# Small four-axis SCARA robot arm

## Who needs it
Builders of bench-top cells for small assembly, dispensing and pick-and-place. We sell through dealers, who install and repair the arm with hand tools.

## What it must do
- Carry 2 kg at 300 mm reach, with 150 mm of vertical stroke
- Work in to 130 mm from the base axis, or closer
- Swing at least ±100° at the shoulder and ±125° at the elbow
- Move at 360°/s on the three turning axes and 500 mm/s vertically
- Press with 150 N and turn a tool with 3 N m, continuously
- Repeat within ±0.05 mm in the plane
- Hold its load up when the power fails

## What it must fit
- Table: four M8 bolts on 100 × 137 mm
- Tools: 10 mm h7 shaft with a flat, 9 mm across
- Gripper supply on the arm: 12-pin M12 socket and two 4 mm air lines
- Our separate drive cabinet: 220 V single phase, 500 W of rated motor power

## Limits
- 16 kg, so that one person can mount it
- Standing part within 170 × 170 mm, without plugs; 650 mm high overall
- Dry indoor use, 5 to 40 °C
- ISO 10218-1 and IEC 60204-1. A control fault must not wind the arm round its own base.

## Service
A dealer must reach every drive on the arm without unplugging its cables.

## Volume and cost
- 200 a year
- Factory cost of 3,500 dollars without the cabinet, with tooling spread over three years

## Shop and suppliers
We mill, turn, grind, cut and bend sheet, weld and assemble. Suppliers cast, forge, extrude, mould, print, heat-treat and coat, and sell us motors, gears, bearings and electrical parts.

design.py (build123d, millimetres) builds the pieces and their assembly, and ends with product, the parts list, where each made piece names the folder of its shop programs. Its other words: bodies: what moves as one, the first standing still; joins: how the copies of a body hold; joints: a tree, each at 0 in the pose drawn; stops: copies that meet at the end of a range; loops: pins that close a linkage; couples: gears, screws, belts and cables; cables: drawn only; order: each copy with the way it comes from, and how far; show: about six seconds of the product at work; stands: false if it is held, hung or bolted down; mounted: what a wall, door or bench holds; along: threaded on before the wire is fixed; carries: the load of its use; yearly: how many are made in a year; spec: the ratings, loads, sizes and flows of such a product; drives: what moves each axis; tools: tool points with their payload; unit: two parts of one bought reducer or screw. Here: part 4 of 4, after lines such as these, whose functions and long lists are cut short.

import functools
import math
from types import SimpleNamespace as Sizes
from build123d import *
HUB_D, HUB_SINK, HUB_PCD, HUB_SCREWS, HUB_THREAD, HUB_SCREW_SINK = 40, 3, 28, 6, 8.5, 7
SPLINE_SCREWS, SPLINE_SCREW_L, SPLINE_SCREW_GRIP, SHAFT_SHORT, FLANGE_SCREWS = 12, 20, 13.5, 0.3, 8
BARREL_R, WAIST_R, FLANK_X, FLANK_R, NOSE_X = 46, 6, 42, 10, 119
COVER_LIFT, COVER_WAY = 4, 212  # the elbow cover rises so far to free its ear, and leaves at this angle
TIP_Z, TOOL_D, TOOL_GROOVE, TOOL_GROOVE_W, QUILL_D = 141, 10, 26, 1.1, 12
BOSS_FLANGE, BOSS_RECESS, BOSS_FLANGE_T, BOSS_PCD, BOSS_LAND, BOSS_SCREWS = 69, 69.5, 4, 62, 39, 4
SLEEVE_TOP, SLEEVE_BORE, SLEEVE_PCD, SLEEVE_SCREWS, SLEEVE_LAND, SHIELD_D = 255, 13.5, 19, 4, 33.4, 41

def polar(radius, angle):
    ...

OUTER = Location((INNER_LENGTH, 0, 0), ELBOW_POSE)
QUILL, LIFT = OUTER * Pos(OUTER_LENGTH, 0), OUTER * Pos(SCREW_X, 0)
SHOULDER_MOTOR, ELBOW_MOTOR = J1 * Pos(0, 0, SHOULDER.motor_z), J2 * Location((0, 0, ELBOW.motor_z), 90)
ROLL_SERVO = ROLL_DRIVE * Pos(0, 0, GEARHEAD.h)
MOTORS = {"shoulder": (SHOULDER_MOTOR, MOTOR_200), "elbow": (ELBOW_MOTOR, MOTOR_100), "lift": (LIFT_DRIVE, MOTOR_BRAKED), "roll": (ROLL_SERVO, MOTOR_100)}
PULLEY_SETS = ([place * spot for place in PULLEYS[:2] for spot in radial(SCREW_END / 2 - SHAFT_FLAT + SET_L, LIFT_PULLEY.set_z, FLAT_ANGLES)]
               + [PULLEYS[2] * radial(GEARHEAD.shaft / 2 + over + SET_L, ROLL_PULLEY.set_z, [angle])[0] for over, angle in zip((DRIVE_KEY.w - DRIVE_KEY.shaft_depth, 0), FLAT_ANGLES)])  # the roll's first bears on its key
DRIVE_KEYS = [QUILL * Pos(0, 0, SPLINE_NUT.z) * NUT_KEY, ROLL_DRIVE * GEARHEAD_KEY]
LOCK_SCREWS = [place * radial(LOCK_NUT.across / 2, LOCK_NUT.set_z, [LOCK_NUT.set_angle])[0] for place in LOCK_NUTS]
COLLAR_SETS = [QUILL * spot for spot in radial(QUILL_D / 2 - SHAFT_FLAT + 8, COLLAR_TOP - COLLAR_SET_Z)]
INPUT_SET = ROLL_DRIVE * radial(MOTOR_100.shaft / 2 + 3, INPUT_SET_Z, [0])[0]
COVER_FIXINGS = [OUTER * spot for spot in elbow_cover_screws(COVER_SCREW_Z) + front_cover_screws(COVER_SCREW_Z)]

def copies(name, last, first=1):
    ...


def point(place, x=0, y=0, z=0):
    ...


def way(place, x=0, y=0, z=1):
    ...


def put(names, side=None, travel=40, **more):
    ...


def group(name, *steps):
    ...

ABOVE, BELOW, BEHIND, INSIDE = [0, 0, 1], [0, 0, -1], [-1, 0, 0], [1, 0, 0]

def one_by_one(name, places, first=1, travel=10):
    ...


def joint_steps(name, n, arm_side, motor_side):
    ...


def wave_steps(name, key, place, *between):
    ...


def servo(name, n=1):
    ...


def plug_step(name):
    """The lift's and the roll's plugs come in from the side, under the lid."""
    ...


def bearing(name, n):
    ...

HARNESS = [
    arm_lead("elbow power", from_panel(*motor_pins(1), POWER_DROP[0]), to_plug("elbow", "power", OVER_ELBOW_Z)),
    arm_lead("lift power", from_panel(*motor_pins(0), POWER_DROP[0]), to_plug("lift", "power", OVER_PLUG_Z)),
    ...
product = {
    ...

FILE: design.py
    # Supplies, all from the controller's cabinet (220 V single phase, 2.5 A, behind its 6 A breaker), whose two-channel stop button takes the torque off all four drivers and shorts the motors' windings to brake them:
    #   motor rail, 220 V three-phase from each driver, at the motor socket (7.5 A a pin): shoulder 1.6 A (4.9 peak); elbow and lift 1.1 A (3.3 peak) each; 0.3 mm2 cores, 5 A plugs
    #     the roll's driver is limited to 0.3 A (0.69 peak): 1.8 N m (4.2) at the gearhead's shaft, 3 N m (7) at the quill, and 293 N at most in a belt that bears 336
    #   brake rail, 24 V 0.3 A from the lift driver's brake output, at the motor socket: two more cores of the lift's power lead; the brake closes without it
    #   encoder rail, 5 V 0.4 A, at the encoder socket: one of the trunk's five pairs feeds the junction board, which feeds the four encoder leads; the other four carry their RS-485 pairs back to the drivers
    #   back-up rail, 3.6 V from the junction board's lithium cell, through a diode, 100 ohms and the encoder leads: it keeps the count of turns
    #   earth: from the motor socket to the rear panel's stud, and on to the base and to the outer arm; every power lead earths its motor too; the faces from panel to base, and from arm to lid, are left bare
    #   screens, each earthed at both ends: the four power leads' and the trunk's are clamped in the metal backshells, and reach the panel and the cabinet's cables by the sockets' shells;
    #     the encoder leads' and the trunk's end on the last pin of their plugs on the junction board, whose earth plane lies on the four brass standoffs; at the motors each plug takes its screen to the frame.
    #     The panel is left bare under the sockets' flanges, the standoffs and the stud
    #   user: nine cores of 0.2 mm2 (24 V 1 A) and two 4 mm air tubes, from the rear panel to the lid
    "cables": HARNESS,
    # Each endless belt is looped over its pulleys while its motor is loose, and tightened by sliding the motor plate
    # The harness is built and tested on the bench, with its conduit, lid, block, rear panel, plugs and terminals. On the robot its block slides into the base's slot, and it is only screwed on and plugged in;
    "order": [
        put("Base-1"), put(copies("Dowel", 2), BELOW), put("Foot-1", BELOW), put(copies("Foot screw", 4), BELOW), put("Dowel-7", ABOVE),
        group("shoulder drive", *joint_steps("Shoulder", 1, ABOVE, BELOW), group("shoulder adapter", put("Shoulder adapter-1"), put("Shoulder spline O-ring-2", ABOVE)),
              put("@shoulder adapter", BELOW), put(copies("Spline screw", SPLINE_SCREWS), BELOW),
              group("shoulder motor", put(servo("Large")), *wave_steps("Shoulder", "Large key-1", SHOULDER_MOTOR)), put("@shoulder motor", BELOW), put(copies("Large servo screw", 4), BELOW, 100)),
        put("@shoulder drive", ABOVE, 150), put(copies("Shoulder flange screw", FLANGE_SCREWS), ABOVE),
        group("inner arm", put("Inner arm-1"), group("long post", put("Long post-1"), put("Long post sleeve-1", BELOW)), put("@long post", BELOW)),
        put("@inner arm", ABOVE), put(copies("Arm screw", HUB_SCREWS), ABOVE),
        group("outer arm", put("Outer arm-1"), put(copies("Lid column", 3) + copies("Motor post", 2) + copies("Dowel", 6, 5), ABOVE), put([*copies("Post screw", 2), "Dowel-8"], BELOW),
              group("elbow drive", *joint_steps("Elbow", 2, BELOW, ABOVE),
                    group("elbow motor", put(servo("Small")), *wave_steps("Elbow", "Small key-1", ELBOW_MOTOR, put("Elbow adapter-1", BELOW), put(copies("Small servo screw", 2), ABOVE, 80),
                                                                          put("Elbow spline O-ring-2", BELOW))),
                    put("@elbow motor", ABOVE), put(copies("Spline screw", 2 * SPLINE_SCREWS, SPLINE_SCREWS + 1), ABOVE, 110)),
              put("@elbow drive", BELOW, 150), put(copies("Elbow flange screw", FLANGE_SCREWS), BELOW),
              group("quill boss", put("Quill boss-1"), put(bearing("Sleeve", 1), BELOW), put("Sleeve spacer-1", ABOVE), put(bearing("Sleeve", 2), ABOVE),
                    group("sleeve", put("Spline sleeve-1"), group("spline nut", put("Spline nut-1"), put("Drive key-1", way(DRIVE_KEYS[0]), 10)), put("@spline nut", BELOW)), put("@sleeve", BELOW, 50),
                    put("Quill pulley-1", ABOVE), put(copies("Pulley screw", SLEEVE_SCREWS), ABOVE)),
              put("@quill boss", ABOVE), put(copies("Boss screw", BOSS_SCREWS), ABOVE),
              group("roll drive", put("Motor plate-2"), put(["Gearhead case-1", "Gearhead output-1"], ABOVE, 50), put(copies("Drive screw", 4, 3), ABOVE, 50),
                    group("roll motor", put(servo("Small", 2)), put("Small key-2", way(ROLL_SERVO, y=1, z=0), 10), put("Gearhead input-1", BELOW), put("Input set screw-1", way(INPUT_SET), 10)),
                    put("@roll motor", ABOVE), put(copies("Small servo screw", 4, 3), ABOVE, 80),
                    put("Drive key-2", way(DRIVE_KEYS[1]), 10), put("Roll pulley-1", BELOW), *one_by_one("Pulley set screw", PULLEY_SETS[4:], 5)),
              put("@roll drive", ABOVE, 150), put("Roll belt-1", in_place="wound"), put(copies("Plate screw", 4, 3), ABOVE, 160),
              group("lift", put("Bridge-1"), put(bearing("Angular", 1), BELOW, 50), put("Screw spacer-1", ABOVE), put(bearing("Angular", 2), ABOVE), put(copies("Buffer", 2), ABOVE),
                    group("screw", put(["Ball screw-1", "Ball nut-1"]),
                          group("carriage", put("Carriage-1"), put(bearing("Angular", 3), BELOW), put("Quill spacer-1", ABOVE), put(bearing("Angular", 4), ABOVE)),
                          put("@carriage", BELOW, 210), put(copies("Nut screw", 4), ABOVE), put(bearing("Top", 1), ABOVE), put("Circlip-1", ABOVE)),
                    put("@screw", ABOVE, 50), put("Lock nut-1", BELOW, 50), *one_by_one("Lock screw", LOCK_SCREWS[:1]), put("Lift pulley-2", BELOW), *one_by_one("Pulley set screw", PULLEY_SETS[2:4], 3),
                    put(copies("Column", 2), ABOVE, 200), put(copies("Column screw", 2), BELOW, 60),
                    group("top plate", put("Top plate-1"), put(copies("Buffer", 4, 3), BELOW)), put("@top plate", ABOVE), put(copies("Top plate screw", 2), ABOVE)),
              put("@lift", ABOVE, 150), put(copies("Bridge screw", 2), BELOW),
              group("lift drive", put("Motor plate-1"), put([*servo("Lift"), "Lift servo brake-1"], ABOVE), put(copies("Drive screw", 2), ABOVE, 120),
                    put("Lift pulley-1", BELOW), *one_by_one("Pulley set screw", PULLEY_SETS[:2])),
              put("@lift drive", ABOVE, 250), put("Lift belt-1", in_place="wound"), put(copies("Plate screw", 2), ABOVE, 260),
              put("Quill-1", BELOW, 270), put("Lock nut-2", ABOVE), *one_by_one("Lock screw", LOCK_SCREWS[1:], 2), put("Stop collar-1", BELOW, 60), *one_by_one("Collar set screw", COLLAR_SETS),
              group("short post", put("Short post-1"), put("Short post sleeve-1", BELOW)), put("@short post", BELOW)),
        put("@outer arm", ABOVE, 90), put(copies("Arm screw", 2 * HUB_SCREWS, HUB_SCREWS + 1), BELOW),
        group("block", put("Conduit block-1"), put("Conduit fitting-1", ABOVE), put("Cable insert-1", ABOVE), put("Cable bush-1", BELOW)),
        group("lid", put("Lid-1"), put(["User socket-2", *copies("Air union", 4, 3)], ABOVE), put("Conduit fitting-2", ABOVE), put("Cable insert-2", ABOVE)),
        group("panel", put("Rear panel-1"), put(["Motor socket-1", "Encoder socket-1", "User socket-1", *copies("Air union", 2), "Earth stud-1"], BEHIND),
              put([*copies("Socket screw", 8), "Socket nut-1", *copies("Union nut", 2), "Earth terminal-1", *copies("Standoff", 4)], INSIDE), put(["Backshell-1", "Encoder backshell-1"], INSIDE),
              *[put(name, INSIDE) for name in ("Earth nut-1", "Earth terminal-2", "Earth terminal-4", "Earth nut-2")],
              put(copies("Board screw", 4), BEHIND), put("Junction board-1", INSIDE), put(copies("Board screw", 8, 5), INSIDE)),
        put("@block", BEHIND), put(copies("Block screw", 2), ABOVE), put("Earth terminal-3", ABOVE), put("Earth screw-1", ABOVE), put("@lid", ABOVE), put(copies("Lid screw", 3), ABOVE),
        *map(plug_step, MOTORS), put("Earth terminal-5", BEHIND), put("Earth screw-2", BEHIND), put("@panel", BEHIND), put(copies("Panel screw", 4), BEHIND),
        put("Elbow cover-1", path=[[0, 0, COVER_LIFT], way(OUTER, *polar(2 * BARREL_R, COVER_WAY), 0)]), put("Cover screw-7", ABOVE), *one_by_one("Cover screw", COVER_FIXINGS[:1]),
        put("Front cover-1", ABOVE, 270), *one_by_one("Cover screw", COVER_FIXINGS[1:], 2), put("Cover screw-8", ABOVE), put(copies("Table bolt", 4), ABOVE),
    ],
    "show": [{"move": {"shoulder": -50, "elbow": 75}, "seconds": 1}, {"move": {"lift": -120}, "seconds": 0.6}, {"move": {"lift": 10}, "seconds": 0.6},
             {"move": {"shoulder": 45, "elbow": -85, "roll": 180}, "seconds": 1.6}, {"move": {"lift": -120}, "seconds": 0.6}, {"move": {"lift": 0}, "seconds": 0.6},
             {"move": {"shoulder": 0, "elbow": 0, "roll": 0}, "seconds": 1}],
    "carries": [{"on": ["Quill-1"], "newtons": 20}],
    "stands": False, "mounted": ["Foot-1", *copies("Table bolt", 4)],
    "spec": {"grams": 14000, "volts": 220, "watts": 500,
             "loads": [{"on": "Quill-1", "newtons": 150, "way": ABOVE, "at": point(QUILL, z=TIP_Z)}]},  # the lift's rated push
}
